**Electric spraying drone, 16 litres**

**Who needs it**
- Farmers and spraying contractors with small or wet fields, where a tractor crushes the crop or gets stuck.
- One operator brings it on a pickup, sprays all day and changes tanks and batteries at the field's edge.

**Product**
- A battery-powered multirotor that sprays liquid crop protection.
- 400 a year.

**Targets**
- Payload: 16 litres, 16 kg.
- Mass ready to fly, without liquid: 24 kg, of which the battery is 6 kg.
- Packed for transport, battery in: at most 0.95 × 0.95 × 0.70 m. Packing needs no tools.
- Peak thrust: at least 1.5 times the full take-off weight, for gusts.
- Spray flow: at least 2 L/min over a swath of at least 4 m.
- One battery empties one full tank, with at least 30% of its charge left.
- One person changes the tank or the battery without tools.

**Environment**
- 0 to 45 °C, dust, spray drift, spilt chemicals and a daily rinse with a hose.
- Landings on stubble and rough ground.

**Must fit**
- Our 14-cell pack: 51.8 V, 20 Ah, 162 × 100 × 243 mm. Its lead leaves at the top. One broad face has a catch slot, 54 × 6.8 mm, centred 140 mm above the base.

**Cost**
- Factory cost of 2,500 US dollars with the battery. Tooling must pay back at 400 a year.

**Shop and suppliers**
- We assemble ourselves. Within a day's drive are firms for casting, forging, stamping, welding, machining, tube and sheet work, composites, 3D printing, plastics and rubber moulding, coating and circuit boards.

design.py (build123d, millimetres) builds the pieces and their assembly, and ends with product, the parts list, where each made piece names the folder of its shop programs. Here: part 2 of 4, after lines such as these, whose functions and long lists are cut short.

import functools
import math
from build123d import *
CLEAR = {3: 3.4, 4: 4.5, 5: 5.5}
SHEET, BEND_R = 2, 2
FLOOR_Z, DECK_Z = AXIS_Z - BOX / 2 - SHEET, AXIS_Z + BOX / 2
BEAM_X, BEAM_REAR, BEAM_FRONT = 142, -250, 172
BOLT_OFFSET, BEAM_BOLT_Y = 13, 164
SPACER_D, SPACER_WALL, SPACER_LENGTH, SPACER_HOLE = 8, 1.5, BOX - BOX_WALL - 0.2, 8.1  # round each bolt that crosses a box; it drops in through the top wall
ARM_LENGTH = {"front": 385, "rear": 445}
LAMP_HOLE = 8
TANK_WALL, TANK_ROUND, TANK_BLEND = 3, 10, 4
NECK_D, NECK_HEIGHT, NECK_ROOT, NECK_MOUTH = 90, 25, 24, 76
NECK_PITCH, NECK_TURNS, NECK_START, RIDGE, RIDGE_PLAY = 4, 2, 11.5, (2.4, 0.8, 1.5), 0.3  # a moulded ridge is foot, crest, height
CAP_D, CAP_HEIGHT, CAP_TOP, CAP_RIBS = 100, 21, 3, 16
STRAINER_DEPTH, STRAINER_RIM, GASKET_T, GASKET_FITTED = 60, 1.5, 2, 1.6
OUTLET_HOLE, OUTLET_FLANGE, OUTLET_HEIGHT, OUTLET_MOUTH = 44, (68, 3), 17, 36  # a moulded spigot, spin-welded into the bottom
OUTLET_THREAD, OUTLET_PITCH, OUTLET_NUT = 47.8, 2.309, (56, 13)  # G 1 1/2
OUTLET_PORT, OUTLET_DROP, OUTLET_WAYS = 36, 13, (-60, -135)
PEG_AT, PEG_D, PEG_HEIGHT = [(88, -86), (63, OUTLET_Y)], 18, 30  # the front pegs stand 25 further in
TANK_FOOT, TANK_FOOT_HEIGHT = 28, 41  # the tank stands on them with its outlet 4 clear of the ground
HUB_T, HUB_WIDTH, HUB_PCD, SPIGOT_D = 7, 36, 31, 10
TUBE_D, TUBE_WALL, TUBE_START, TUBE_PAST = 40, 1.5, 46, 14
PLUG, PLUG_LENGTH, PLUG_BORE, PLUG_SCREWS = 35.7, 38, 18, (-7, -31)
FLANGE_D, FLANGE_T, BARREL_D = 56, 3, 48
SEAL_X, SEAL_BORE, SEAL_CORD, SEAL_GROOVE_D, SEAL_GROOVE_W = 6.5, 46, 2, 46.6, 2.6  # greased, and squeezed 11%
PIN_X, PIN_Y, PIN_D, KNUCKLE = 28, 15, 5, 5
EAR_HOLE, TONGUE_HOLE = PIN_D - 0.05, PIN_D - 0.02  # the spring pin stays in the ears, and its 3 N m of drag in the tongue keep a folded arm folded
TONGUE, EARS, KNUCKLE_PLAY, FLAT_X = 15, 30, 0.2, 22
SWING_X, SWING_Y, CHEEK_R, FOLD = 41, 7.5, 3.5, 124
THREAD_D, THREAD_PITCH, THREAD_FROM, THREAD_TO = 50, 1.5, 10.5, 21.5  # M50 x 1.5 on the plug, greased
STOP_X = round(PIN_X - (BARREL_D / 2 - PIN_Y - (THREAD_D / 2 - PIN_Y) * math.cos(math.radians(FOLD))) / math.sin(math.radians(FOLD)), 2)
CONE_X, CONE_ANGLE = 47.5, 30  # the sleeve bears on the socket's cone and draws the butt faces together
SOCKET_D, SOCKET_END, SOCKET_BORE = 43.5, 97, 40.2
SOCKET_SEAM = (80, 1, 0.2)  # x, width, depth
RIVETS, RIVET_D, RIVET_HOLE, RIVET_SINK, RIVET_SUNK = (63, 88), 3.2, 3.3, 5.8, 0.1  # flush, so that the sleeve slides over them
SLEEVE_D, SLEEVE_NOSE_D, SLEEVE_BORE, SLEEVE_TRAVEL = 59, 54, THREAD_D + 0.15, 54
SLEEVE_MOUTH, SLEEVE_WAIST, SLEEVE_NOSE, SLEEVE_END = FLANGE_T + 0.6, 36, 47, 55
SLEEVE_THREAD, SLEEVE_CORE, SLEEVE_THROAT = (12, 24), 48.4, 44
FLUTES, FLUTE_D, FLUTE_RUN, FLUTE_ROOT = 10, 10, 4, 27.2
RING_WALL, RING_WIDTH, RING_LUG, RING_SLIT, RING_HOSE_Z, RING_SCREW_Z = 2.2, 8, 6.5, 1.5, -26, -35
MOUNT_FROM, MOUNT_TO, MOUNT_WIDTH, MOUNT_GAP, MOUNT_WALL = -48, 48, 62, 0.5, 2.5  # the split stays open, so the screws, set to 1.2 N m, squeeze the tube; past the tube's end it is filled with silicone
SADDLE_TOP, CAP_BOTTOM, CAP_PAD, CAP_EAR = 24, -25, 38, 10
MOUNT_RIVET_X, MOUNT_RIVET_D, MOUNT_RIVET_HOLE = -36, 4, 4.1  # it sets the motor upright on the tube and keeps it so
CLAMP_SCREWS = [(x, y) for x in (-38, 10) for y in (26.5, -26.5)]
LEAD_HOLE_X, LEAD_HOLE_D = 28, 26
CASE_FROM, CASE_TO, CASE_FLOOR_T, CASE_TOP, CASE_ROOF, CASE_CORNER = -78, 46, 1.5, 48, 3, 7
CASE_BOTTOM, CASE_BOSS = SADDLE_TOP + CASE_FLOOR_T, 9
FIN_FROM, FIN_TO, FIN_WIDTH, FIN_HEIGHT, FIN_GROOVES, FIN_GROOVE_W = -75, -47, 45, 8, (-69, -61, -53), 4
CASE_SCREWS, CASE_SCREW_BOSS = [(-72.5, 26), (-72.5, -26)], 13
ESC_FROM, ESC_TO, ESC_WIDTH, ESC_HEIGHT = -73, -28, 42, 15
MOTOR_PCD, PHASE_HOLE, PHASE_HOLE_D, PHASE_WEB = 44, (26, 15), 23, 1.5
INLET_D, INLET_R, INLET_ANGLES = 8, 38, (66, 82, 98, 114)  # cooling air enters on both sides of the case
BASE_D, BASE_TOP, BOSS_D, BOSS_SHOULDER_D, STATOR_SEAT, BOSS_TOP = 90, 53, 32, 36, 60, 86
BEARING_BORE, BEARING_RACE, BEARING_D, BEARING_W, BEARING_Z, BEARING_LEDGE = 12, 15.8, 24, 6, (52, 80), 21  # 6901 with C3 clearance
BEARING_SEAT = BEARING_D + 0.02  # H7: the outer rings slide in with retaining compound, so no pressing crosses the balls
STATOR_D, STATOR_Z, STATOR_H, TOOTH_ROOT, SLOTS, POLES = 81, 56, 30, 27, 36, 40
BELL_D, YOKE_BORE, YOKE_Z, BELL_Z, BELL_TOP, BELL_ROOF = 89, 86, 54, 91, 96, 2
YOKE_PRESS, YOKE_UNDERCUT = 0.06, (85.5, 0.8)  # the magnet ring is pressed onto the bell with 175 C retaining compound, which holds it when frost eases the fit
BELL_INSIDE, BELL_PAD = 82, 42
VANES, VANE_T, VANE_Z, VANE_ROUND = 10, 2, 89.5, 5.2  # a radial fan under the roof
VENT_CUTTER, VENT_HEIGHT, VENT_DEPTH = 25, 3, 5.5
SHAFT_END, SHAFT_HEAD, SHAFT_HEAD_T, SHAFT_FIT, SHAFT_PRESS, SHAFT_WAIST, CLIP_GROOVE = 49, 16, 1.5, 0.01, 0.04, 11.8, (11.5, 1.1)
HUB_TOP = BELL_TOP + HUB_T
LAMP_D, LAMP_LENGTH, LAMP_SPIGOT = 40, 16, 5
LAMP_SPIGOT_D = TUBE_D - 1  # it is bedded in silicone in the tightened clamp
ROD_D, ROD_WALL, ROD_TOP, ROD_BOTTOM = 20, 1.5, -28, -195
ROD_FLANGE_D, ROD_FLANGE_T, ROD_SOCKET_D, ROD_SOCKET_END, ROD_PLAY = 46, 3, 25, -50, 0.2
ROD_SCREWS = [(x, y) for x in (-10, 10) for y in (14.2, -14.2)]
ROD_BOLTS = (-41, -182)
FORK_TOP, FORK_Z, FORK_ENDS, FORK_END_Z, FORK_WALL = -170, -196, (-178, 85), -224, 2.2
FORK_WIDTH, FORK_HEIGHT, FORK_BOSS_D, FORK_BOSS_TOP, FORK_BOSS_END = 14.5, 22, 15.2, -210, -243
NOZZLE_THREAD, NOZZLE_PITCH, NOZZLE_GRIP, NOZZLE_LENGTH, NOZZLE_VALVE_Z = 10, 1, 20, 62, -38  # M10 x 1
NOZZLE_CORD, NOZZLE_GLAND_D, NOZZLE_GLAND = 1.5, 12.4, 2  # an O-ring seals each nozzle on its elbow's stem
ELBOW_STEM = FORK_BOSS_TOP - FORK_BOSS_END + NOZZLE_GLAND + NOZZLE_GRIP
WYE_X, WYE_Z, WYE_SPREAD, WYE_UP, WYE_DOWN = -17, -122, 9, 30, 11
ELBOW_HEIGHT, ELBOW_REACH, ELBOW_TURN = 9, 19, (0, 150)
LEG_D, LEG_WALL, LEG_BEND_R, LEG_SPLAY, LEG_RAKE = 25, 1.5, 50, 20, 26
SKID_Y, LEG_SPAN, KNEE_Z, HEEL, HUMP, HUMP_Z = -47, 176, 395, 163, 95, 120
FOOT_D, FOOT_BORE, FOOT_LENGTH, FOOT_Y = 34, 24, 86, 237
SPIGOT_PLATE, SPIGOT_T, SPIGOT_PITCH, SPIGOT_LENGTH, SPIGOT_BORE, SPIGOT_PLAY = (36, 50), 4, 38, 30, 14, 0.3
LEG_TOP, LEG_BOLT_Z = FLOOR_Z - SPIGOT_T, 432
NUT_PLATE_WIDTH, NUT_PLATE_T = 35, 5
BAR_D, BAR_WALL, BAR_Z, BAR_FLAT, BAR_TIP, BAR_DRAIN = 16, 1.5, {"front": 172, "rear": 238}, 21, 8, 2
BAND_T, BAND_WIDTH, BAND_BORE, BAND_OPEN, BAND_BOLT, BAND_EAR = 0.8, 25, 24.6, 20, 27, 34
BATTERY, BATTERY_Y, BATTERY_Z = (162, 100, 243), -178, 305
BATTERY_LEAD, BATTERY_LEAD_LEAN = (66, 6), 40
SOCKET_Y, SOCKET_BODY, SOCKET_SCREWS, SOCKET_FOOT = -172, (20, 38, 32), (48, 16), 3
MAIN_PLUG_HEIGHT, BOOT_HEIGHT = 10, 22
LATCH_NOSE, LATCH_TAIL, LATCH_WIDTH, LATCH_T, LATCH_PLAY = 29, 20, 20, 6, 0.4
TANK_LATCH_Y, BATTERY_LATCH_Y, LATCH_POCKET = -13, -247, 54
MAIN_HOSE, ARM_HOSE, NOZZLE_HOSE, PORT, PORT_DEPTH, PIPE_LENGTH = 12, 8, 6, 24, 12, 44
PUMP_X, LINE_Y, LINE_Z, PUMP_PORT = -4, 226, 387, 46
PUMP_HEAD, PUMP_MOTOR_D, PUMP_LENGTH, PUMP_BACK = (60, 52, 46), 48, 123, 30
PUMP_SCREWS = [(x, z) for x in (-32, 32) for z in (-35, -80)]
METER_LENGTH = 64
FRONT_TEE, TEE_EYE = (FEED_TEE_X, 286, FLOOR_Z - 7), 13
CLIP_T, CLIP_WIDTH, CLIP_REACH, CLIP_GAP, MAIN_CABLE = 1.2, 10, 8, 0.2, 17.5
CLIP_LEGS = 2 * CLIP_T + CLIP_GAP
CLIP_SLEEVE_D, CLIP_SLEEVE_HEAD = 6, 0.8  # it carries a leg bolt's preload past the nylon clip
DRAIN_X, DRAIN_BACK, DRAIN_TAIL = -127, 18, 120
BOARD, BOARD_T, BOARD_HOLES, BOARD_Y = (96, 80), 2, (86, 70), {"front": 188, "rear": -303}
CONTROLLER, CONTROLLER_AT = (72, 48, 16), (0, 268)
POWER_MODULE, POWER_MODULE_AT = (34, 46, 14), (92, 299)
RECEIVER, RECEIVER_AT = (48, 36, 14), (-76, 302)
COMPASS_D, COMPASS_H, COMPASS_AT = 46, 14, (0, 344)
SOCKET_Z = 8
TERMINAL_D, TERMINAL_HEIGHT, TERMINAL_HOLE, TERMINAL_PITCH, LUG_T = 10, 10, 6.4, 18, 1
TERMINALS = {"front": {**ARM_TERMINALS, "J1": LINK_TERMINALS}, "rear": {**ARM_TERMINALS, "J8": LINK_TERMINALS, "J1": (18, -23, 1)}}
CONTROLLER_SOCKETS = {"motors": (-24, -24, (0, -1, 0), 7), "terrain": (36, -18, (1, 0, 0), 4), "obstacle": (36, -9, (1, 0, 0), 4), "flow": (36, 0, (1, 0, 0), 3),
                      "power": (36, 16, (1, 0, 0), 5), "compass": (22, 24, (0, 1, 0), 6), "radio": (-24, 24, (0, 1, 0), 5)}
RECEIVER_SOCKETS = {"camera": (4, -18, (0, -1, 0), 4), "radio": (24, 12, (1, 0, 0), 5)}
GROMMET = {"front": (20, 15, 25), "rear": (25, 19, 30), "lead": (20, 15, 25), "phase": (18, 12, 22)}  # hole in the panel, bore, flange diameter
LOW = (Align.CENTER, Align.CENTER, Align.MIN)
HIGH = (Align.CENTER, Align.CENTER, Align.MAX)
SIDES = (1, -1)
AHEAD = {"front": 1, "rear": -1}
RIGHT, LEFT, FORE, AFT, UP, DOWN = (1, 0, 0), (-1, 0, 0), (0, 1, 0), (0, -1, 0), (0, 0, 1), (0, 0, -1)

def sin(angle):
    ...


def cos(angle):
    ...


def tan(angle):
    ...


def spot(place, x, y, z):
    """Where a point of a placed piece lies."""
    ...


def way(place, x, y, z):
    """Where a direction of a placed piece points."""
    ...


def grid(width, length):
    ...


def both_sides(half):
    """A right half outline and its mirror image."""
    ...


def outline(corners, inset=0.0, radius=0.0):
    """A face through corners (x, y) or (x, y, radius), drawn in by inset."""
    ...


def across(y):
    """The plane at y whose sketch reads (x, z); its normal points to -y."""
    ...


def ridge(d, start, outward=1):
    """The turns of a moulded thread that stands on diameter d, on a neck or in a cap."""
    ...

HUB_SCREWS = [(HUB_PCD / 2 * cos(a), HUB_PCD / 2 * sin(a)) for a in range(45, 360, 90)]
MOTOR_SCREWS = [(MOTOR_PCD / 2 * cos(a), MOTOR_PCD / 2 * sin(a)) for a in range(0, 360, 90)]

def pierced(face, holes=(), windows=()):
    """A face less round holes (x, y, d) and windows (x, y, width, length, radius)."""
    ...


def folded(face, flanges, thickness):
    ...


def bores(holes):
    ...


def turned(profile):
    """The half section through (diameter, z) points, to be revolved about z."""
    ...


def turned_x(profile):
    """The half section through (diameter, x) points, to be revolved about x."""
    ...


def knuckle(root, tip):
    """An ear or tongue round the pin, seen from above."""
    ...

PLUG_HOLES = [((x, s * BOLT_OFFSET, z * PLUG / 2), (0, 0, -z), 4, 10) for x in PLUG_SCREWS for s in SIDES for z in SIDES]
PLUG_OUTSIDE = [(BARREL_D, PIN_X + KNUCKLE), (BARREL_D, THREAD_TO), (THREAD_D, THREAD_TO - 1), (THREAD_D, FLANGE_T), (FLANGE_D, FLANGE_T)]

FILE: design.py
def make_hinge_plug():
    with BuildPart() as part:
        revolve(turned_x([(0, PIN_X + KNUCKLE), *PLUG_OUTSIDE, (FLANGE_D, 0), (0, 0)]), Axis.X)
        with BuildSketch():
            Polygon((PIN_X, -30), (40, -30), (40, 30), (STOP_X, 30), (STOP_X, PIN_Y + KNUCKLE), (PIN_X, PIN_Y + KNUCKLE), align=None)
            add(knuckle(FLAT_X, PIN_X + KNUCKLE), mode=Mode.SUBTRACT)
        extrude(amount=30, both=True, mode=Mode.SUBTRACT)
        with Locations((STOP_X, 0, 0)):
            Box(30, 30, TONGUE, align=(Align.MIN, Align.MIN, Align.CENTER), mode=Mode.SUBTRACT)
        with Locations(*((FLAT_X, 0, s * (EARS / 2 + 5)) for s in SIDES)):
            Box(20, 60, 10, align=(Align.MIN, Align.CENTER, Align.CENTER), mode=Mode.SUBTRACT)
        with BuildSketch(Plane.YZ):
            RectangleRounded(PLUG, PLUG, 2)
        extrude(amount=-PLUG_LENGTH)
        chamfer(part.faces().sort_by(Axis.X)[0].edges(), 0.5)
        with BuildSketch(Plane.YZ.offset(SEAL_X)):
            Circle(THREAD_D / 2 + 1)
            Circle(SEAL_GROOVE_D / 2, mode=Mode.SUBTRACT)
        extrude(amount=SEAL_GROOVE_W / 2, both=True, mode=Mode.SUBTRACT)
        Cylinder(PLUG_BORE / 2, 100, rotation=(0, 90, 0), mode=Mode.SUBTRACT)
        with Locations((PIN_X, PIN_Y)):
            Hole(EAR_HOLE / 2)
        add(bores(PLUG_HOLES), mode=Mode.SUBTRACT)
    return part.part


def on_cone(d):
    return d, CONE_X + (BARREL_D - d) / 2 / tan(CONE_ANGLE)


SOCKET_HOLES = [((x, s * SOCKET_D / 2, 0), (0, -s, 0), RIVET_HOLE, 3) for x in RIVETS for s in SIDES]
SOCKET_OUTSIDE = [(SOCKET_D - 1, SOCKET_END), (SOCKET_D, SOCKET_END - 0.5), on_cone(SOCKET_D), on_cone(BARREL_D), (BARREL_D, PIN_X - KNUCKLE)]
SOCKET_INSIDE = [(SOCKET_BORE + 1, SOCKET_END), (SOCKET_BORE, SOCKET_END - 0.5), (SOCKET_BORE, TUBE_START), (PLUG_BORE + 6, TUBE_START), (PLUG_BORE, TUBE_START - 3), (PLUG_BORE, PIN_X - KNUCKLE)]


def make_hinge_socket():
    with BuildPart() as part:
        revolve(turned_x(SOCKET_OUTSIDE + SOCKET_INSIDE[::-1]), Axis.X)
        back, half = PIN_Y + KNUCKLE, (TONGUE - KNUCKLE_PLAY) / 2
        extrude(outline([(10, -30), (PIN_X, -30), (PIN_X, back), (SWING_X, back), (SWING_X, 30), (10, 30)]), 30, both=True, mode=Mode.SUBTRACT)
        for s in SIDES:
            extrude(across(SWING_Y) * outline([(10, s * half), (SWING_X, s * half, CHEEK_R), (SWING_X, s * 30), (10, s * 30)]), 20, dir=FORE, mode=Mode.SUBTRACT)
        extrude(knuckle(SWING_X, PIN_X - KNUCKLE), half, both=True)
        with Locations((PIN_X, PIN_Y)):
            Hole(TONGUE_HOLE / 2)
        with Locations(*(Plane(at, z_dir=-Vector(along)) for at, along, *_ in SOCKET_HOLES)):
            CounterSinkHole(RIVET_HOLE / 2, RIVET_SINK / 2, 3, 90)
        x, width, depth = SOCKET_SEAM
        with BuildSketch(Plane.YZ.offset(x)):
            Circle(BARREL_D / 2)
            Circle(SOCKET_D / 2 - depth, mode=Mode.SUBTRACT)
        extrude(amount=width, mode=Mode.SUBTRACT)
    return part.part


SLEEVE_OUTSIDE = [(SLEEVE_NOSE_D - 3, SLEEVE_END), (SLEEVE_NOSE_D, SLEEVE_END - 1.5), (SLEEVE_NOSE_D, SLEEVE_NOSE), (SLEEVE_D, SLEEVE_WAIST), (SLEEVE_D, SLEEVE_MOUTH)]
SLEEVE_SEAL_BORE = [(SLEEVE_BORE + 0.8, SLEEVE_MOUTH), (SLEEVE_BORE, SLEEVE_MOUTH + 1), (SLEEVE_BORE, SLEEVE_THREAD[0])]
SLEEVE_SEAT = [on_cone(SLEEVE_CORE), on_cone(SLEEVE_THROAT), (SLEEVE_THROAT, SLEEVE_END)]


def make_lock_sleeve():
    with BuildPart() as part:
        threaded = [*((THREAD_D, x) for x in SLEEVE_THREAD), (SLEEVE_CORE, SLEEVE_THREAD[1])]
        revolve(turned_x(SLEEVE_OUTSIDE + SLEEVE_SEAL_BORE + threaded + SLEEVE_SEAT), Axis.X)
        with BuildSketch(Plane.YZ):
            with PolarLocations(FLUTE_ROOT + FLUTE_D / 2, FLUTES):
                SlotCenterToCenter(FLUTE_RUN, FLUTE_D, rotation=90)
        extrude(amount=SLEEVE_NOSE, mode=Mode.SUBTRACT)
    return part.part


def arm_tube(end):
    with BuildPart() as part:
        with BuildSketch(Plane.YZ.offset(TUBE_START)):
            Circle(TUBE_D / 2)
            Circle(TUBE_D / 2 - TUBE_WALL, mode=Mode.SUBTRACT)
        extrude(amount=ARM_LENGTH[end] + TUBE_PAST - TUBE_START)
        with Locations(*((x, 0, 0) for x in RIVETS)):
            Cylinder(RIVET_HOLE / 2, 60, rotation=(90, 0, 0), mode=Mode.SUBTRACT)
        with Locations((ARM_LENGTH[end] + MOUNT_RIVET_X, 0, 0)):
            Cylinder(MOUNT_RIVET_HOLE / 2, TUBE_D, align=HIGH, mode=Mode.SUBTRACT)
    return part.part


def make_front_tube():
    return arm_tube("front")


def make_rear_tube():
    return arm_tube("rear")


RING_HOLE = [((-RING_LUG / 2, RING_SCREW_Z, 0), (1, 0, 0), CLEAR[3], RING_LUG)]


def hose_ring_form():
    with BuildPart(mode=Mode.PRIVATE) as part:
        for wall, lug, draft, mode in ((RING_WALL, RING_LUG, 0.6, Mode.ADD), (0, RING_SLIT, -0.6, Mode.SUBTRACT)):
            for y, d in ((0, TUBE_D), (RING_HOSE_Z, ARM_HOSE)):
                with Locations((0, y)):
                    Cone(d / 2 + wall, d / 2 + wall - RING_WIDTH / 2 * tan(draft), RING_WIDTH / 2, align=LOW, mode=mode)
            extrude(outline(both_sides([(lug / 2, 0), (lug / 2, RING_SCREW_Z - 6 + wall)])), RING_WIDTH / 2, taper=draft, mode=mode)
        mirror(about=Plane.XY)
    return part.part


def make_hose_ring():
    with BuildPart() as part:
        add(hose_ring_form())
        add(bores(RING_HOLE), mode=Mode.SUBTRACT)
    return part.part


# ---------------------------------------------------------------- drive

def saddle_section():
    half = MOUNT_WIDTH / 2
    with BuildSketch(mode=Mode.PRIVATE) as voids:
        add(outline(both_sides([(half - 2, MOUNT_GAP + MOUNT_WALL), (half - 2, SADDLE_TOP - MOUNT_WALL)])))
        Circle(TUBE_D / 2 + MOUNT_WALL, mode=Mode.SUBTRACT)
        fillet(voids.vertices(), 1)
    with BuildSketch(mode=Mode.PRIVATE) as sketch:
        add(outline(both_sides([(half, MOUNT_GAP), (half, SADDLE_TOP)]), radius=1.5))
        Circle(TUBE_D / 2, mode=Mode.SUBTRACT)
        add(voids.sketch, mode=Mode.SUBTRACT)
    return sketch.sketch.face()


SADDLE_HOLES = [((*p, SADDLE_TOP), DOWN, CLEAR[4], SADDLE_TOP) for p in CLAMP_SCREWS] + [((LEAD_HOLE_X, 0, SADDLE_TOP), DOWN, LEAD_HOLE_D, 12)]


def make_saddle():
    with BuildPart() as part:
        extrude(Plane.YZ.offset(MOUNT_FROM) * saddle_section(), MOUNT_TO - MOUNT_FROM, dir=(1, 0, 0))
        add(bores(SADDLE_HOLES), mode=Mode.SUBTRACT)
    return part.part


def clamp_cap_section():
    half, ear, cheek = MOUNT_WIDTH / 2, -MOUNT_GAP - CAP_EAR, TUBE_D / 2 + 2
    with BuildSketch(mode=Mode.PRIVATE) as sketch:
        add(outline(both_sides([(half, -MOUNT_GAP), (half, ear), (cheek, ear), (CAP_PAD / 2, CAP_BOTTOM)]), radius=0.8))
        Circle(TUBE_D / 2, mode=Mode.SUBTRACT)
    return sketch.sketch.face()


CLAMP_CAP_HOLES = [((*p, -MOUNT_GAP), DOWN, CLEAR[4], CAP_EAR) for p in CLAMP_SCREWS] + [((*p, CAP_BOTTOM), UP, 3, 13) for p in ROD_SCREWS] + [((MOUNT_RIVET_X, 0, CAP_BOTTOM), UP, MOUNT_RIVET_HOLE, 6)]


def make_clamp_cap():
    with BuildPart() as part:
        extrude(Plane.YZ.offset(MOUNT_FROM) * clamp_cap_section(), MOUNT_TO - MOUNT_FROM, dir=(1, 0, 0))
        add(bores(CLAMP_CAP_HOLES), mode=Mode.SUBTRACT)
    return part.part


def case_outline(inset=0.0):
    half = MOUNT_WIDTH / 2
    return outline([(CASE_FROM, -half), (CASE_TO, -half), (CASE_TO, half), (CASE_FROM, half)], inset, CASE_CORNER)


def case_pocket():
    with BuildSketch(mode=Mode.PRIVATE) as sketch:
        add(case_outline(MOUNT_WALL))
        with Locations(*((x, y + math.copysign(2.5, y)) for x, y in CLAMP_SCREWS)):
            Circle(CASE_BOSS / 2 + 2.5, mode=Mode.SUBTRACT)
        with Locations(*((x - 2, y + math.copysign(2, y)) for x, y in CASE_SCREWS)):
            Circle(CASE_SCREW_BOSS / 2, mode=Mode.SUBTRACT)
        fillet([v for v in sketch.vertices() if any(abs(v.X - x) < CASE_BOSS for x, _ in CLAMP_SCREWS + CASE_SCREWS)], CASE_CORNER - MOUNT_WALL)
    return sketch.sketch.face()


def fin_outline():
    return outline([(x + (FIN_FROM + FIN_TO) / 2, y) for x, y in grid(FIN_TO - FIN_FROM, FIN_WIDTH)], radius=1)


def make_controller_case():
    with BuildPart() as part:
        extrude(Plane.XY.offset(CASE_BOTTOM) * case_outline(), CASE_TOP - CASE_BOTTOM)
        chamfer(part.edges().group_by(Axis.Z)[-1], 1.5)
        extrude(Plane.XY.offset(CASE_BOTTOM) * case_pocket(), CASE_TOP - CASE_ROOF - CASE_BOTTOM, dir=UP, mode=Mode.SUBTRACT)
        extrude(Plane.XY.offset(CASE_TOP) * fin_outline(), FIN_HEIGHT)
        with Locations(*((x, 0, CASE_TOP) for x in FIN_GROOVES)):
            Box(FIN_GROOVE_W, MOUNT_WIDTH, FIN_HEIGHT, align=LOW, mode=Mode.SUBTRACT)
        add(bores([((*p, CASE_BOTTOM), UP, 4, 11) for p in CLAMP_SCREWS]), mode=Mode.SUBTRACT)
        with Locations(*MOTOR_SCREWS):
            Hole(CLEAR[4] / 2)
        with Locations(*CASE_SCREWS):
            Hole(CLEAR[3] / 2)
        with Locations(Plane((*PHASE_HOLE, CASE_TOP - CASE_ROOF), z_dir=DOWN)):
            CounterBoreHole(GROMMET["phase"][0] / 2, PHASE_HOLE_D / 2, CASE_ROOF - PHASE_WEB)
    return part.part


def case_floor_blank():
    holes = [(*p, CLEAR[4]) for p in CLAMP_SCREWS] + [(*p, CLEAR[3]) for p in CASE_SCREWS] + [(LEAD_HOLE_X, 0, GROMMET["lead"][0])]
    return pierced(case_outline(), holes), [], CASE_FLOOR_T


def make_case_floor():
    return folded(*case_floor_blank())


BASE_OUTSIDE = [(BOSS_D - 1.05, BOSS_TOP), (BOSS_D - 0.05, BOSS_TOP - 0.5), (BOSS_D - 0.05, STATOR_SEAT), (BOSS_SHOULDER_D, STATOR_SEAT), (BOSS_SHOULDER_D, BASE_TOP), (BASE_D - 1, BASE_TOP), (BASE_D, BASE_TOP - 0.5), (BASE_D, CASE_TOP)]
BASE_UPPER_SEAT = [(BEARING_D + 1, BOSS_TOP), (BEARING_SEAT, BOSS_TOP - 0.5), (BEARING_SEAT, BEARING_Z[1]), (BEARING_LEDGE, BEARING_Z[1])]
BASE_LOWER_SEAT = [(BEARING_D + 1, CASE_TOP), (BEARING_SEAT, CASE_TOP + 0.5), (BEARING_SEAT, BEARING_Z[0] + BEARING_W), (BEARING_LEDGE, BEARING_Z[0] + BEARING_W)]
INLETS = [(INLET_R * cos(a), s * INLET_R * sin(a)) for s in SIDES for a in INLET_ANGLES]
BASE_HOLES = [((*p, CASE_TOP), UP, d, BASE_TOP - CASE_TOP) for p, d in (*((p, 4) for p in MOTOR_SCREWS), (PHASE_HOLE, PHASE_HOLE_D), *((p, INLET_D) for p in INLETS))]


def make_motor_base():
    with BuildPart() as part:
        revolve(turned(BASE_OUTSIDE + BASE_LOWER_SEAT + BASE_UPPER_SEAT[::-1]))
        add(bores(BASE_HOLES), mode=Mode.SUBTRACT)
    return part.part


BELL_RIM = [(YOKE_BORE - 0.4, BOSS_TOP), (YOKE_BORE + YOKE_PRESS, BOSS_TOP + 0.4), (YOKE_BORE + YOKE_PRESS, BELL_Z), (BELL_D, BELL_Z), (BELL_D, BELL_TOP - 1.5), (BELL_D - 3, BELL_TOP)]
BELL_BORE = [(SHAFT_HEAD + 0.2, BELL_TOP), (SHAFT_HEAD + 0.2, BELL_TOP - SHAFT_HEAD_T), (BEARING_BORE + 0.8, BELL_TOP - SHAFT_HEAD_T), (BEARING_BORE, BELL_TOP - SHAFT_HEAD_T - 0.4), (BEARING_BORE, BOSS_TOP)]
BELL_COLLAR, BELL_PAD_Z = BEARING_RACE - 0.4, BOSS_TOP + 1
BELL_HOLLOW = [(BELL_COLLAR, BOSS_TOP), (BELL_COLLAR, BELL_PAD_Z), (BELL_PAD, BELL_PAD_Z), (BELL_PAD, VANE_Z), (BELL_INSIDE, VANE_Z), (BELL_INSIDE, BOSS_TOP)]
VENT_CENTRE = (BELL_D + VENT_CUTTER) / 2 - VENT_DEPTH


def fan_channel():
    """The room between two vanes, about +x."""
    with BuildSketch(mode=Mode.PRIVATE) as sketch:
        Circle(BELL_INSIDE / 2 - 0.2)
        Circle(BELL_PAD / 2 + 0.2, mode=Mode.SUBTRACT)
        with PolarLocations(BELL_D / 4, VANES, 180 / VANES):
            Rectangle(BELL_D / 2, VANE_T, mode=Mode.SUBTRACT)
    channel = sketch.faces().sort_by(Axis.X)[0].rotate(Axis.Z, 180)
    return channel.fillet_2d(VANE_ROUND, channel.vertices())


def make_motor_bell():
    with BuildPart() as part:
        revolve(turned(BELL_RIM + BELL_BORE + BELL_HOLLOW))
        with BuildSketch(Plane.XY.offset(BELL_Z)):
            Circle(BELL_D / 2)
            Circle(YOKE_UNDERCUT[0] / 2, mode=Mode.SUBTRACT)
        extrude(amount=-YOKE_UNDERCUT[1], mode=Mode.SUBTRACT)
        with BuildSketch(Plane.XY.offset(VANE_Z)), PolarLocations(0, VANES):
            add(fan_channel())
        extrude(amount=BELL_TOP - BELL_ROOF - VANE_Z, mode=Mode.SUBTRACT)
        with Locations((0, 0, BELL_Z)), PolarLocations(VENT_CENTRE, VANES):
            Cylinder(VENT_CUTTER / 2, VENT_HEIGHT, align=LOW, mode=Mode.SUBTRACT)
        with Locations(*HUB_SCREWS):
            Hole(4 / 2)
    return part.part


JOURNAL_D, PRESS_D = BEARING_BORE + SHAFT_FIT, BEARING_BORE + SHAFT_PRESS
SHAFT_RELIEF = [(JOURNAL_D, BEARING_Z[0] + BEARING_W), (SHAFT_WAIST, BEARING_Z[0] + BEARING_W + 1), (SHAFT_WAIST, BEARING_Z[1] - 1), (JOURNAL_D, BEARING_Z[1])]
SHAFT_LOWER = [(JOURNAL_D - 1, SHAFT_END), (JOURNAL_D, SHAFT_END + 0.5), *SHAFT_RELIEF, (JOURNAL_D, BOSS_TOP), (PRESS_D, BOSS_TOP + 0.5), (PRESS_D, BELL_TOP - SHAFT_HEAD_T), (SHAFT_HEAD, BELL_TOP - SHAFT_HEAD_T), (SHAFT_HEAD, BELL_TOP - 0.1)]
SHAFT_UPPER = [(SPIGOT_D - 1.05, HUB_TOP), (SPIGOT_D - 0.05, HUB_TOP - 0.5), (SPIGOT_D - 0.05, BELL_TOP - 0.1)]


def make_motor_shaft():
    with BuildPart() as part:
        revolve(turned([(0, SHAFT_END), *SHAFT_LOWER, *SHAFT_UPPER[::-1], (0, HUB_TOP)]))
        with BuildSketch(Plane.XY.offset(BEARING_Z[0])):  # DIN 471 groove
            Circle(BEARING_BORE)
            Circle(CLIP_GROOVE[0] / 2, mode=Mode.SUBTRACT)
        extrude(amount=-CLIP_GROOVE[1], mode=Mode.SUBTRACT)
    return part.part


def make_stator_core():
    with BuildPart() as part:
        with BuildSketch(Plane.XY.offset(STATOR_Z)):
            Circle(TOOTH_ROOT)
            with PolarLocations(TOOTH_ROOT + 6, SLOTS):
                Rectangle(13, 2.6)
            with PolarLocations(STATOR_D / 2 - 1.1, SLOTS):
                Rectangle(2, 5)
            Circle(TOOTH_ROOT - 3, mode=Mode.SUBTRACT)
        extrude(amount=STATOR_H)
        with BuildSketch(Plane.XY.offset(STATOR_SEAT)):
            Circle(BOSS_D / 2 + 3)
            with PolarLocations(TOOTH_ROOT - 6, 6):
                Rectangle(8, 4)
            Circle(BOSS_D / 2, mode=Mode.SUBTRACT)
        extrude(amount=STATOR_Z + STATOR_H - STATOR_SEAT)
    return part.part


WINDING_Z = STATOR_Z - 2.5


def make_stator_winding():
    with BuildPart() as part:
        with Locations((0, 0, STATOR_Z + STATOR_H / 2)), PolarLocations(TOOTH_ROOT + 6, SLOTS):
            Box(10, 4.6, STATOR_H + 4)
            Box(10, 2.6, STATOR_H, mode=Mode.SUBTRACT)
        with BuildSketch(Plane.XY.offset(WINDING_Z)):
            Circle(TOOTH_ROOT + 6)
            Circle(TOOTH_ROOT, mode=Mode.SUBTRACT)
        extrude(amount=1.5)
    return part.part


def make_magnet_ring():
    with BuildPart() as part:
        with BuildSketch(Plane.XY.offset(YOKE_Z)):
            Circle(BELL_D / 2)
            Circle(YOKE_BORE / 2, mode=Mode.SUBTRACT)
        extrude(amount=BELL_Z - YOKE_Z)
        chamfer(part.edges().group_by(Axis.Z)[-1].sort_by(SortBy.RADIUS)[0], 0.3)
        with Locations((0, 0, STATOR_Z - 0.5)), PolarLocations(STATOR_D / 2 + 1.7, POLES):
            Box(2.4, 5.4, STATOR_H, align=LOW)
    return part.part


def make_speed_controller():
    with BuildPart() as part:
        with Locations(((ESC_FROM + ESC_TO) / 2, 0, CASE_TOP - CASE_ROOF)):
            Box(ESC_TO - ESC_FROM, ESC_WIDTH, ESC_HEIGHT, align=HIGH)
        fillet(part.edges().filter_by(Axis.Z), 2)
    return part.part


def make_arm_lamp():
    with BuildPart() as part:
        back, tip = MOUNT_TO - LAMP_SPIGOT, MOUNT_TO + LAMP_LENGTH
        revolve(outline([(back, 0, 0), (back, LAMP_SPIGOT_D / 2, 0), (MOUNT_TO, LAMP_SPIGOT_D / 2, 0), (MOUNT_TO, LAMP_D / 2 + 2, 0), (tip, LAMP_D / 2 - 1, 8), (tip, 0, 0)]), Axis.X)
    return part.part


# ---------------------------------------------------------------- nozzle rod and fork

def cross_hole(z, across_d):
    return (0, across_d / 2, z), (0, -1, 0), CLEAR[3], across_d


ROD_FLANGE_OUTSIDE = [(ROD_SOCKET_D - 1, ROD_SOCKET_END), (ROD_SOCKET_D, ROD_SOCKET_END + 0.5), (ROD_SOCKET_D, CAP_BOTTOM - ROD_FLANGE_T), (ROD_FLANGE_D, CAP_BOTTOM - ROD_FLANGE_T), (ROD_FLANGE_D, CAP_BOTTOM)]
ROD_FLANGE_INSIDE = [(ROD_D + ROD_PLAY + 1, ROD_SOCKET_END), (ROD_D + ROD_PLAY, ROD_SOCKET_END + 0.5), (ROD_D + ROD_PLAY, ROD_TOP), (16, ROD_TOP), (16, CAP_BOTTOM)]
ROD_FLANGE_HOLES = [((*p, CAP_BOTTOM), DOWN, CLEAR[3], ROD_FLANGE_T) for p in ROD_SCREWS] + [cross_hole(ROD_BOLTS[0], ROD_SOCKET_D)]


def make_rod_flange():
    with BuildPart() as part:
        revolve(turned(ROD_FLANGE_OUTSIDE + ROD_FLANGE_INSIDE[::-1]))
        add(bores(ROD_FLANGE_HOLES), mode=Mode.SUBTRACT)
    return part.part


def tube(d, bore, length, start=0.0, holes=()):
    with BuildPart() as part:
        with BuildSketch(Plane.XY.offset(start)):
            Circle(d / 2)
            Circle(bore / 2, mode=Mode.SUBTRACT)
        extrude(amount=length)
        if holes:
            add(bores(holes), mode=Mode.SUBTRACT)
    return part.part


ROD_HOLES = [cross_hole(z, ROD_D) for z in ROD_BOLTS] + [((ROD_D / 2, 0, WYE_Z), (-1, 0, 0), CLEAR[3], ROD_D)]
ROD_LENGTH = ROD_TOP - ROD_BOTTOM - 0.5


def make_nozzle_rod():
    return tube(ROD_D, ROD_D - 2 * ROD_WALL, ROD_LENGTH, ROD_BOTTOM, ROD_HOLES)


def fork_section(x, z, inset):
    half, low = FORK_WIDTH / 2 - inset, -FORK_HEIGHT / 2 - inset
    return Pos(x, 0, z) * (Plane.YZ * outline(both_sides([(half + 0.2, low, 0), (half - 0.2, FORK_HEIGHT / 2 - inset, 6 - inset)])))


FORK_HUB_END = FORK_Z - FORK_HEIGHT / 2 - 5
FORK_CORE_D = NOZZLE_THREAD + 0.3


def fork_form():
    """Two channels, open below, between the rod's socket and the nozzle bosses."""
    with BuildPart(mode=Mode.PRIVATE) as part:
        for end in FORK_ENDS:
            stations = (0, FORK_Z), (end, FORK_END_Z)
            loft([fork_section(x, z, 0) for x, z in stations])
            with BuildPart(mode=Mode.SUBTRACT):
                loft([fork_section(x, z, FORK_WALL) for x, z in stations])
                for (x, z), d in zip(stations, (ROD_SOCKET_D + 0.5, FORK_BOSS_D)):
                    with Locations((x, 0, z)):
                        Cone(d / 2, d / 2 + 0.4, FORK_HEIGHT + 12, mode=Mode.SUBTRACT)
            waist = FORK_END_Z - FORK_HEIGHT / 2
            boss = [(FORK_BOSS_D - 0.6, FORK_BOSS_TOP), (FORK_BOSS_D, waist), (FORK_BOSS_D - 0.3, FORK_BOSS_END)]
            revolve(Pos(end, 0) * turned([(0, FORK_BOSS_TOP), *boss, (0, FORK_BOSS_END)]), Axis((end, 0, 0), UP))
            core = [(FORK_CORE_D + 0.5, FORK_BOSS_TOP), (FORK_CORE_D, waist), (FORK_CORE_D + 0.3, FORK_BOSS_END)]
            revolve(Pos(end, 0) * turned([(0, FORK_BOSS_TOP), *core, (0, FORK_BOSS_END)]), Axis((end, 0, 0), UP), mode=Mode.SUBTRACT)
        revolve(turned([(0, FORK_TOP), (ROD_SOCKET_D - 0.3, FORK_TOP), (ROD_SOCKET_D + 0.5, FORK_HUB_END), (0, FORK_HUB_END)]))
        revolve(turned([(0, FORK_TOP), (ROD_D + ROD_PLAY + 0.45, FORK_TOP), (ROD_D + ROD_PLAY, ROD_BOTTOM), (0, ROD_BOTTOM)]), mode=Mode.SUBTRACT)
        revolve(turned([(0, ROD_BOTTOM - FORK_WALL), (ROD_D, ROD_BOTTOM - FORK_WALL), (ROD_D + 0.5, FORK_HUB_END), (0, FORK_HUB_END)]), mode=Mode.SUBTRACT)
    return part.part


FORK_HOLES = [cross_hole(ROD_BOLTS[1], ROD_SOCKET_D)]


def make_nozzle_fork():
    with BuildPart() as part:
        add(fork_form())
        add(bores(FORK_HOLES), mode=Mode.SUBTRACT)
    return part.part


def make_nozzle_body():
    """A stem with a diaphragm drip valve at its side."""
    with BuildPart() as part:
        revolve(turned([(0, 0), (14, 0), (14, -24), (20, -27), (20, -50), (16, -52), (16, -NOZZLE_LENGTH), (0, -NOZZLE_LENGTH)]))
        with BuildSketch():
            RegularPolygon(7.5, 6, major_radius=False)
        extrude(amount=-8)
        valve = Plane.YZ.offset(14).shift_origin((14, 0, NOZZLE_VALVE_Z))
        with BuildSketch(valve):
            Circle(8.5)
        extrude(amount=-14)
        with BuildSketch(valve):
            Circle(12)
            with PolarLocations(12, 8):
                Rectangle(2.4, 2.4)
        extrude(amount=14)
        with BuildSketch(valve):
            Circle(8)
        extrude(amount=20)
        Hole(2.5)
        CounterBoreHole(NOZZLE_THREAD / 2, NOZZLE_GLAND_D / 2, NOZZLE_GLAND, NOZZLE_GLAND + NOZZLE_GRIP + 2 * NOZZLE_PITCH)
    return part.part


def make_nozzle_cap():
    """The bayonet cap with its flat fan tip."""
    with BuildPart() as part:
        revolve(turned([(0, 0), (16, 0), (16, 8), (24, 8), (24, -8), (18, -14), (10, -14), (8, -22), (0, -22)]))
        extrude(Plane.XZ * outline([(11, 8), (17, 8), (17, -4), (11, -9)]), 2, both=True)
        mirror(about=Plane.YZ)
        Hole(0.6)
        with Locations((0, 0, -22)):
            Box(10, 1, 4, mode=Mode.SUBTRACT)
    return part.part


def make_nozzle_elbow():
    """Its stem passes through the fork, and the nozzle is its nut."""
    with BuildPart() as part:
        Cylinder(NOZZLE_THREAD / 2, ELBOW_STEM, align=HIGH)
        with BuildSketch():
            RegularPolygon(7, 6, major_radius=False)
        extrude(amount=3)
        revolve(turned([(0, 3), (13, 3), (13, ELBOW_HEIGHT + 6.5, 0.8), (0, ELBOW_HEIGHT + 6.5)]))
        mouth = (ELBOW_REACH, 0, ELBOW_HEIGHT), (-1, 0, 0)
        add(bores([(*mouth, 11, ELBOW_REACH)]))
        add(bores([(*mouth, NOZZLE_HOSE, 10), (*mouth, 4, ELBOW_REACH), ((0, 0, -ELBOW_STEM), UP, 5, ELBOW_STEM + ELBOW_HEIGHT + 3)]), mode=Mode.SUBTRACT)
    return part.part


def make_wye():
    with BuildPart() as part:
        with BuildSketch(Plane.XY.offset(-5)):
            SlotCenterToCenter(2 * WYE_SPREAD, 14, rotation=90)
        extrude(amount=19)
        fillet(part.edges().group_by(Axis.Z)[-1], 4)
        legs = [((0, s * WYE_SPREAD, -WYE_DOWN), UP) for s in SIDES]
        add(bores([((0, 0, WYE_UP), DOWN, 13.5, 20), *((*leg, 12, 8) for leg in legs)]))
        add(bores([((0, 0, WYE_UP), DOWN, ARM_HOSE, 12), ((0, 0, WYE_UP), DOWN, 5.5, 24), ((0, WYE_SPREAD, 8), (0, -1, 0), 4, 2 * WYE_SPREAD), *((*leg, NOZZLE_HOSE, 21.5) for leg in legs)]), mode=Mode.SUBTRACT)
        Cylinder(CLEAR[3] / 2, 20, rotation=(0, 90, 0), mode=Mode.SUBTRACT)
    return part.part


# ---------------------------------------------------------------- landing gear

def leg_point(z, ahead):
    """A point on a slanted leg of the right skid, from the skid's middle."""
    return Vector(BEAM_X + (KNEE_Z - z) * tan(LEG_SPLAY), ahead * (LEG_SPAN + (KNEE_Z - z) * tan(LEG_RAKE)), z)


def skid_points():
    ground = FOOT_D / 2
    half = [Vector(BEAM_X, LEG_SPAN, LEG_TOP), leg_point(KNEE_Z, 1), leg_point(ground, 1), Vector(leg_point(ground, 1).X, HEEL, ground), Vector(leg_point(HUMP_Z, 1).X, HUMP, HUMP_Z)]
    return half + [Vector(p.X, -p.Y, p.Z) for p in reversed(half)]

def make_skid():
    with BuildPart() as part:
        with BuildLine():
            FilletPolyline(*skid_points(), radius=LEG_BEND_R)
        with BuildSketch(Plane(skid_points()[0])):
            Circle(LEG_D / 2)
            Circle(LEG_D / 2 - LEG_WALL, mode=Mode.SUBTRACT)
        sweep()
        with Locations(*((BEAM_X, s * LEG_SPAN, LEG_BOLT_Z) for s in SIDES)):
            Cylinder(CLEAR[4] / 2, 2 * LEG_D, rotation=(0, 90, 0), mode=Mode.SUBTRACT)
    return part.part


def make_foot_sleeve():
    return tube(FOOT_D, FOOT_BORE, FOOT_LENGTH, -FOOT_LENGTH / 2)


SPIGOT_STEM = LEG_D - 2 * LEG_WALL - SPIGOT_PLAY
SPIGOT_HOLE = [((SPIGOT_STEM / 2, 0, LEG_BOLT_Z - FLOOR_Z), (-1, 0, 0), CLEAR[4], SPIGOT_STEM)]


def make_leg_spigot():
    with BuildPart() as part:
        extrude(outline(grid(*SPIGOT_PLATE), radius=5), -SPIGOT_T)
        Cylinder(SPIGOT_STEM / 2, SPIGOT_T + SPIGOT_LENGTH, align=HIGH)
        chamfer(part.edges().sort_by(Axis.Z)[0], 1)
        Hole(SPIGOT_BORE / 2)
        with Locations(*grid(2 * BOLT_OFFSET, SPIGOT_PITCH)):
            Hole(CLEAR[4] / 2)
        add(bores(SPIGOT_HOLE), mode=Mode.SUBTRACT)
    return part.part


NUT_PLATE_HOLES = [((x, y, 0), UP, CLEAR[4] if y > 0 else 4, NUT_PLATE_T) for x, y in grid(2 * BOLT_OFFSET, SPIGOT_PITCH)]


def make_frame_spacer():
    return tube(SPACER_D, SPACER_D - 2 * SPACER_WALL, SPACER_LENGTH)


def make_leg_spacer():
    return tube(SPACER_D, SPACER_D - 2 * SPACER_WALL, SPACER_LENGTH - NUT_PLATE_T)


def make_nut_plate():
    with BuildPart() as part:
        Box(NUT_PLATE_WIDTH, SPIGOT_PLATE[1], NUT_PLATE_T, align=LOW)
        add(bores(NUT_PLATE_HOLES), mode=Mode.SUBTRACT)
    return part.part


def band_sizes():
    """The flat between a leg clamp's loop and the bend of an ear, and where the ear begins."""
    reach = BAND_BORE / 2 + BAND_T + BEND_R
    neck = (reach * sin(BAND_OPEN) - BAR_WALL - BAND_T - BEND_R) / cos(BAND_OPEN)
    return neck, reach * cos(BAND_OPEN) + neck * sin(BAND_OPEN)


def make_leg_clamp():
    """A band that springs over the leg; its ears are drawn shut on the crossbar's flat end."""
    (neck, root), r, ear = band_sizes(), (BAND_BORE + BAND_T) / 2, BAR_WALL + BAND_T / 2
    with BuildPart() as part:
        with BuildLine():
            CenterArc((0, 0), r, BAND_OPEN, 360 - 2 * BAND_OPEN)
            for s in SIDES:
                run = PolarLine((r * cos(BAND_OPEN), s * r * sin(BAND_OPEN)), neck, s * (BAND_OPEN - 90))
                TangentArc(run @ 1, (root, s * ear), tangent=run % 1)
                Line((root, s * ear), (BAND_EAR, s * ear))
        sweep(Pos(BAND_EAR, ear) * (Plane.YZ * outline(grid(BAND_T, BAND_WIDTH))))
        fillet(part.edges().filter_by(Axis.Y).group_by(Axis.X)[-1], 5)
        with Locations((BAND_BOLT, 0)):
            Cylinder(CLEAR[4] / 2, 10, rotation=(90, 0, 0), mode=Mode.SUBTRACT)
    return part.part


def leg_clamp_place(end, side):
    """z runs along the leg, x toward the other leg, and y outward."""
    low, high = (Vector(side * p.X, p.Y + SKID_Y, p.Z) for p in (leg_point(z, AHEAD[end]) for z in (BAR_Z[end], KNEE_Z)))
    up = (high - low).normalized()
    return Plane(low, up.cross(Vector(-side, 0, 0)).cross(up), up * -side * AHEAD[end]).location


def crossbar_place(end):
    """z runs along the bar, x along its bolts."""
    clamp = leg_clamp_place(end, 1)
    return Plane((0, *spot(clamp, BAND_BOLT, 0, 0)[1:]), way(clamp, 0, 1, 0), (1, 0, 0)).location


def crossbar_sizes(end):
    """Half its length, and its holes."""
    half = spot(leg_clamp_place(end, 1), BAND_BOLT, 0, 0)[0]
    return round(half + BAR_TIP), [((BAR_D / 2, 0, s * half), (-1, 0, 0), CLEAR[4], BAR_D) for s in SIDES]


def squeezed(thick, wide, z):
    """The section of a tube that is pressed to an oval; a round one has the same four edges."""
    r, straight = thick / 2, (wide - thick) / 2
    x, y = (r, straight) if straight else (r * cos(5), r * sin(5))
    with BuildSketch(Plane.XY.offset(z), mode=Mode.PRIVATE) as sketch:
        with BuildLine():
            for s in SIDES:
                ThreePointArc((s * x, s * y), (0, s * wide / 2), (-s * x, s * y))
                Line((-s * x, s * y), (-s * x, -s * y)) if straight else ThreePointArc((-s * x, s * y), (-s * r, 0), (-s * x, -s * y))
        make_face()
    return sketch.sketch.face()


def crossbar(end):
    """A tube with both ends pressed flat."""
    half, holes = crossbar_sizes(end)
    bore, wide, shut = BAR_D - 2 * BAR_WALL, math.pi * (BAR_D - BAR_WALL) / 2 + BAR_WALL, half - BAR_FLAT
    whole = shut - 1.2 * BAR_D
    with BuildPart() as part:
        Cylinder(BAR_D / 2, 2 * whole)
        Cylinder(bore / 2, 2 * whole, mode=Mode.SUBTRACT)
        for s in SIDES:
            loft([squeezed(BAR_D, BAR_D, s * whole), squeezed(2 * BAR_WALL, wide, s * shut)])
            loft([squeezed(bore, bore, s * whole), squeezed(0.2, wide - 2 * BAR_WALL, s * (shut - 0.3))], mode=Mode.SUBTRACT)
            extrude(squeezed(2 * BAR_WALL, wide, s * shut), BAR_FLAT, dir=(0, 0, s))
        Cylinder(BAR_DRAIN / 2, BAR_D, rotation=(90, 0, 0), mode=Mode.SUBTRACT)
        add(bores(holes), mode=Mode.SUBTRACT)
    return part.part


def make_front_crossbar():
    return crossbar("front")


def make_rear_crossbar():
    return crossbar("rear")


# ---------------------------------------------------------------- tank fittings and plumbing

def make_tank_foot():
    with BuildPart() as part:
        extrude(Plane.XY.offset(4) * outline(grid(TANK_FOOT, TANK_FOOT), radius=7), TANK_FOOT_HEIGHT, taper=2.5)
        fillet(part.edges().group_by(Axis.Z)[-1], 2)
        Cylinder(PEG_D / 2 - 0.3, PEG_HEIGHT, align=LOW, mode=Mode.SUBTRACT)
    return part.part


CAP_SEAT, CAP_BORE = NECK_HEIGHT + STRAINER_RIM + 2 * GASKET_FITTED, NECK_D + 2 * (RIDGE[2] + RIDGE_PLAY)
FILLER_GASKET, STRAINER_GASKET, OUTLET_GASKET = (CAP_BORE + 0.6, NECK_MOUTH), (NECK_D - 4, NECK_MOUTH), (45, OUTLET_MOUTH)
OUTLET_SEAT = OUTLET_HEIGHT + GASKET_FITTED


def make_filler_gasket():
    return tube(*FILLER_GASKET, GASKET_T)


def make_strainer_gasket():
    return tube(*STRAINER_GASKET, GASKET_T)


def make_outlet_gasket():
    return tube(*OUTLET_GASKET, GASKET_T)


def make_filler_cap():
    with BuildPart() as part:
        with BuildSketch(Plane.XY.offset(CAP_TOP)):
            Circle(CAP_D / 2)
        extrude(amount=-CAP_HEIGHT)
        fillet(part.edges().sort_by(Axis.Z)[-1], 2.5)
        with PolarLocations(CAP_D / 2, CAP_RIBS):
            Cylinder(2, CAP_HEIGHT - CAP_TOP, align=HIGH)
        Cylinder(CAP_BORE / 2, CAP_HEIGHT, align=HIGH, mode=Mode.SUBTRACT)
        add(ridge(CAP_BORE, NECK_START + NECK_PITCH / 2 + 0.5 - CAP_SEAT, -1))  # drawn up against the neck's ridge
        with Locations((0, 0, CAP_TOP)):
            Cylinder(CAP_D / 2 - 7, 1.2, mode=Mode.SUBTRACT)
        with Locations((-22, -18, 0)):  # vent
            Cylinder(4, CAP_TOP + 1, align=LOW)
            Hole(0.75)
    return part.part


def make_strainer():
    d, floor = NECK_MOUTH - 1, -STRAINER_DEPTH
    with BuildPart() as part:
        revolve(turned([(0, floor), (d - 12, floor), (d, 0), (NECK_D - 4, 0), (NECK_D - 4, STRAINER_RIM), (d - 3, STRAINER_RIM), (d - 15, floor + 1.5), (0, floor + 1.5)]))
        with Locations((0, 0, -17), (0, 0, -43)), PolarLocations(d / 2 - 4, 24):  # its mesh
            Box(12, 2, 20, mode=Mode.SUBTRACT)
    return part.part


def push_in(mouth, inward, d, depth):
    """The room for a hose in a push-in port, and the passage behind it. The large hoses sit on a support sleeve."""
    seat, sleeve, passage = bores([(mouth, inward, d, PORT_DEPTH), (mouth, inward, d - 3.7, PORT_DEPTH), (mouth, inward, d / 2 + 1, depth)])
    return [seat - sleeve if d == MAIN_HOSE else seat, passage]


OUTLET_MOUTHS = [((OUTLET_PORT * cos(a), OUTLET_PORT * sin(a), OUTLET_DROP), (-cos(a), -sin(a), 0)) for a in OUTLET_WAYS]


def make_outlet_spigot():
    d, thick = OUTLET_FLANGE
    with BuildPart() as part:
        revolve(turned([(OUTLET_MOUTH, -TANK_WALL), (OUTLET_HOLE - 0.2, -TANK_WALL), (OUTLET_HOLE - 0.2, 0), (d, 0), (d, thick), (OUTLET_THREAD, thick), (OUTLET_THREAD, OUTLET_HEIGHT), (OUTLET_MOUTH, OUTLET_HEIGHT)]))
    return part.part


def make_outlet_cap():
    """A collar nut draws it onto the gasket, wherever its ports point."""
    d, grip = OUTLET_NUT
    with BuildPart() as part:
        top = OUTLET_DROP + 9.5
        revolve(turned([(0, top), (26, top, 3), (26, 3), (d, 3, 1.5), (d, -grip), (OUTLET_THREAD, -grip), (OUTLET_THREAD, 0), (0, 0)]))  # nut and body are one
        add(bores([(*mouth, MAIN_HOSE + 6, OUTLET_PORT - 4) for mouth in OUTLET_MOUTHS]))
        Cylinder(9, OUTLET_DROP + 6, align=LOW, mode=Mode.SUBTRACT)
        for mouth in OUTLET_MOUTHS:
            add(push_in(*mouth, MAIN_HOSE, OUTLET_PORT - 4), mode=Mode.SUBTRACT)
    return part.part


def fitting(*ports):
    """A push-in fitting; each port is the way it faces and its hose."""
    with BuildPart() as part:
        size = max(d for _, d in ports) + 6
        Box(size, size, size)
        fillet(part.edges(), 4)
        for out, d in ports:
            collar = [(d + 4, 0), (d + 4, 9), (d + 6, 11), (d + 6, PORT - 4), (d + 2, PORT - 4), (d + 2, PORT - 2), (d + 6, PORT - 2), (d + 6, PORT)]
            revolve(Plane((0, 0, 0), z_dir=out) * turned([(0, 0), *collar, (0, PORT)]), Axis((0, 0, 0), out))
        Box(size - 8, size - 8, size - 8, mode=Mode.SUBTRACT)
        for out, d in ports:
            add(push_in(Vector(out) * PORT, -Vector(out), d, PORT - 2), mode=Mode.SUBTRACT)
    return part.part


def make_feed_tee():
    return fitting((RIGHT, MAIN_HOSE), (LEFT, MAIN_HOSE), (FORE, ARM_HOSE))


def make_rear_tee():
    return fitting((FORE, MAIN_HOSE), (AFT, ARM_HOSE), (RIGHT, ARM_HOSE))


def make_front_tee():
    body = fitting((RIGHT, ARM_HOSE), (LEFT, ARM_HOSE), (DOWN, ARM_HOSE))
    with BuildPart() as part:
        add(body)
        extrude(Plane.XY.offset(7) * pierced(outline(both_sides([(5, 3.5, 0), (5, TEE_EYE + 5, 4)])), [(0, TEE_EYE, CLEAR[4])]), -CLIP_LEGS)
    return part.part


def make_elbow():
    return fitting((RIGHT, MAIN_HOSE), (AFT, MAIN_HOSE))


def make_union():
    return fitting((FORE, MAIN_HOSE), (AFT, MAIN_HOSE))


def make_drain_cock():
    """An angle cock that clips onto the crossbar."""
    body = fitting((AFT, MAIN_HOSE), (DOWN, MAIN_HOSE))
    with BuildPart() as part:
        add(body)
        with BuildSketch(Plane.YZ):
            with Locations((DRAIN_BACK, 0)):
                Circle(BAR_D / 2 + 2)
                Circle(BAR_D / 2, mode=Mode.SUBTRACT)
                Rectangle(BAR_D, BAR_D - 1.2, align=(Align.MIN, Align.CENTER), mode=Mode.SUBTRACT)
        extrude(amount=5, both=True)
        with Locations((0, 0, 8)):  # its quarter-turn spindle is one with the body
            Cylinder(4, 4, align=LOW)
        with Locations((0, 0, 12)):
            Box(22, 5, 5, align=LOW)
    return part.part


def make_pipe():
    return tube(MAIN_HOSE, MAIN_HOSE - 4, PIPE_LENGTH)


def make_drain_tail():
    return tube(MAIN_HOSE, MAIN_HOSE - 4, DRAIN_TAIL)


PUMP_END = PUMP_HEAD[2] / 2 - PUMP_LENGTH


def make_pump():
    with BuildPart() as part:
        Box(*PUMP_HEAD)
        fillet(part.edges(), 7)
        revolve(turned([(0, 0), (PUMP_MOTOR_D - 4, 0), (PUMP_MOTOR_D - 4, -30), (PUMP_MOTOR_D, -30), (PUMP_MOTOR_D, PUMP_END, 5), (0, PUMP_END)]))
        extrude(across(-PUMP_BACK) * outline(both_sides([(38, -28), (38, -87)]), radius=5), -9)
        mouths = [((s * PUMP_PORT, 0, 0), (-s, 0, 0)) for s in SIDES]
        add(bores([(*mouth, MAIN_HOSE + 8, 20) for mouth in mouths]))
        for mouth in mouths:
            add(push_in(*mouth, MAIN_HOSE, PUMP_PORT), mode=Mode.SUBTRACT)
        add(bores([((x, -PUMP_BACK, z), FORE, 4, 9) for x, z in PUMP_SCREWS]), mode=Mode.SUBTRACT)
        revolve(turned([(0, -12), (22, -12), (22, -26), (6.05, -26), (6.05, -38), (31, -38), (31, -84), (6.05, -84), (6.05, PUMP_END), (0, PUMP_END)]), mode=Mode.SUBTRACT)
    return part.part


def make_pump_rotor():
    with BuildPart() as part:
        revolve(turned([(0, -14), (6, -14), (6, -38.1), (30, -38.1), (30, -83.9), (6, -83.9), (6, PUMP_END + 2), (0, PUMP_END + 2)]))
        with Locations((2, 0, -19)):  # the eccentric that works the diaphragm
            Cylinder(8, 8)
    return part.part


def make_flow_meter():
    with BuildPart() as part:
        half = METER_LENGTH / 2
        revolve(turned([(0, half), (18, half), (18, 16), (28, 12), (28, -12), (18, -16), (18, -half), (0, -half)]))
        with Locations((0, 13, 0)):
            Box(16, 10, 18)
        for s in SIDES:
            add(push_in((0, 0, s * half), (0, 0, -s), MAIN_HOSE, half), mode=Mode.SUBTRACT)
    return part.part


def make_clip_sleeve():
    with BuildPart() as part:
        top = CLIP_LEGS + CLIP_SLEEVE_HEAD
        revolve(turned([(4.2, 0), (CLIP_SLEEVE_D, 0), (CLIP_SLEEVE_D, CLIP_LEGS), (9, CLIP_LEGS), (9, top), (4.2, top)]))
    return part.part


def p_clip(d, strip=CLIP_T, hole=CLEAR[4]):
    """The loop lies along x above z = 0, and its legs point to +y."""
    reach, r, bend, upper = d / 2 + CLIP_REACH, (d + strip) / 2, 1 + strip / 2, 1.5 * strip + CLIP_GAP
    fall = math.degrees(math.asin((r + strip / 2 - upper - bend) / (r + bend)))
    root, tip = (r + bend) * cos(fall), reach + CLIP_WIDTH / 2
    with BuildPart() as part:
        with BuildLine(Plane.YZ):
            Line((tip, strip / 2), (0, strip / 2))
            CenterArc((0, r + strip / 2), r, -90, -270 - fall)
            CenterArc((root, upper + bend), bend, 180 - fall, 90 + fall)
            Line((root, upper), (tip, upper))
        sweep(Pos(0, tip, strip / 2) * (Plane.XZ * outline(grid(CLIP_WIDTH, strip))))
        with Locations((0, reach)):
            Hole(hole / 2)
        fillet(part.edges().filter_by(Axis.Z).group_by(Axis.Y)[-1], 0.4 * CLIP_WIDTH)
    return part.part


# ---------------------------------------------------------------- battery and electronics

BATTERY_GLAND = Location((*BATTERY_LEAD, BATTERY[2] - 10), (0, BATTERY_LEAD_LEAN, 0))
GLAND_LENGTH = 22


def make_battery():
    width, depth, height = BATTERY
    with BuildPart() as part:
        extrude(outline(grid(width - 3, depth - 3), radius=6), height - 10)
        for z, tall in ((0, 24), (height - 42, 36)):
            extrude(Plane.XY.offset(z) * outline(grid(width, depth), radius=7), tall)
        with BuildSketch():  # corner rails
            RectangleRounded(width, depth, 7)
            Rectangle(width - 36, depth, mode=Mode.SUBTRACT)
            Rectangle(width, depth - 30, mode=Mode.SUBTRACT)
        extrude(amount=height - 10)
        chamfer(part.edges().group_by(Axis.Z)[0], 3)
        with Locations((0, BATTERY_LATCH_Y - BATTERY_Y, FLOOR_Z - LATCH_T / 2 - BATTERY_Z)):  # the latch's slot
            Box(LATCH_POCKET, 2 * (LATCH_NOSE + 1), LATCH_T + 2 * LATCH_PLAY, mode=Mode.SUBTRACT)
        with Locations(*((x, y, height) for x, y in grid(width - 34, depth - 26))):
            Box(26, 18, 6, align=HIGH)
        with BuildSketch(Plane.XY.offset(height - 6)), Locations((0, -27)):  # key and charge lamps
            RectangleRounded(70, 22, 5)
        extrude(amount=-1, mode=Mode.SUBTRACT)
        with BuildSketch(*(across(s * depth / 2) for s in SIDES)), Locations((0, height / 2 - 9)):
            RectangleRounded(width - 36, height - 84, 8)
        extrude(amount=2.5, both=True, mode=Mode.SUBTRACT)
        with Locations(BATTERY_GLAND):
            Cylinder(12, GLAND_LENGTH, align=LOW)
    return part.part


def make_battery_strap():
    with BuildPart() as part:
        with BuildSketch(Plane.XZ):
            with BuildLine():
                ThreePointArc((-68, 0), (-8, 38), (52, 0))
                Line((52, 0), (49, 0))
                ThreePointArc((49, 0), (-8, 35), (-65, 0))
                Line((-65, 0), (-68, 0))
            make_face()
        extrude(amount=10, both=True)
    return part.part


PLUG_SECTION, PLUG_IN = (14, 30), 14


def make_main_socket():
    deep, wide, high = SOCKET_BODY
    with BuildPart() as part:
        Box(*SOCKET_BODY)
        fillet(part.edges().filter_by(Axis.Z).group_by(Axis.X)[-1], 5)
        foot = pierced(outline(grid(SOCKET_SCREWS[0] + 11, high), radius=3), [(*p, CLEAR[4]) for p in grid(*SOCKET_SCREWS)])
        extrude(Plane.YZ.offset(-deep / 2) * foot, SOCKET_FOOT, dir=RIGHT)
        extrude(Plane.XY.offset(high / 2) * outline(grid(*PLUG_SECTION), radius=4), -PLUG_IN, mode=Mode.SUBTRACT)
        with BuildSketch(Plane.YZ.offset(deep / 2)):  # the holder's window
            SlotOverall(22, 9)
        extrude(amount=-1.5, mode=Mode.SUBTRACT)
    return part.part


def make_main_plug():
    with BuildPart() as part:
        extrude(outline(grid(*PLUG_SECTION), radius=4), -PLUG_IN)
        extrude(outline(grid(*PLUG_SECTION), -2, 4), MAIN_PLUG_HEIGHT)
    return part.part


def make_plug_boot():
    with BuildPart() as part:
        loft([outline(grid(PLUG_SECTION[0] + 4, PLUG_SECTION[1] + 4), radius=6), Plane.XY.offset(BOOT_HEIGHT) * outline(grid(19, 23), radius=9)])
    return part.part


def terminal_pair(end, ref):
    """Plus and ground, on the board."""
    x, y, _ = TERMINALS[end][ref]
    return [(x, y + s * TERMINAL_PITCH / 2) for s in SIDES]


def board(end):
    holes = [(*p, 3.2) for p in grid(*BOARD_HOLES)] + [(*p, TERMINAL_HOLE) for ref in TERMINALS[end] for p in terminal_pair(end, ref)]
    with BuildPart() as part:
        extrude(pierced(outline(grid(*BOARD)), holes), BOARD_T, dir=UP)
    return part.part


def make_front_board():
    return board("front")


def make_rear_board():
    return board("rear")


def make_board_terminal():
    with BuildPart() as part:
        Cylinder(TERMINAL_D / 2, TERMINAL_HEIGHT, align=LOW)
        Cylinder(TERMINAL_HOLE / 2 - 0.05, BOARD_T, align=HIGH)
        with Locations((0, 0, TERMINAL_HEIGHT)):
            Hole(5 / 2, TERMINAL_HEIGHT - 1)
    return part.part


def cased_unit(size, sockets):
    with BuildPart() as part:
        extrude(outline(grid(*size[:2]), radius=2), size[2])
        chamfer(part.edges().group_by(Axis.Z)[-1], 1)
        for x, y, out, pins in sockets.values():  # JST GH
            with Locations(Plane((x, y, SOCKET_Z), UP, out)):
                Box(4.4, 1.25 * pins + 1.5, 6.4, mode=Mode.SUBTRACT)
    return part.part


def make_flight_controller():
    return cased_unit(CONTROLLER, CONTROLLER_SOCKETS)


def make_power_module():
    return cased_unit(POWER_MODULE, {})


def make_receiver():
    return cased_unit(RECEIVER, RECEIVER_SOCKETS)


def make_compass():
    with BuildPart() as part:
        revolve(turned([(0, 0), (COMPASS_D, 0), (COMPASS_D, COMPASS_H, 4), (0, COMPASS_H)]))
    return part.part


def make_status_lamp():
    with BuildPart() as part:
        extrude(outline(grid(24, 24), radius=3), -8)
        revolve(turned([(0, 0), (LAMP_HOLE - 1, 0), (LAMP_HOLE - 1, SHEET, 1), (0, SHEET)]))
    return part.part
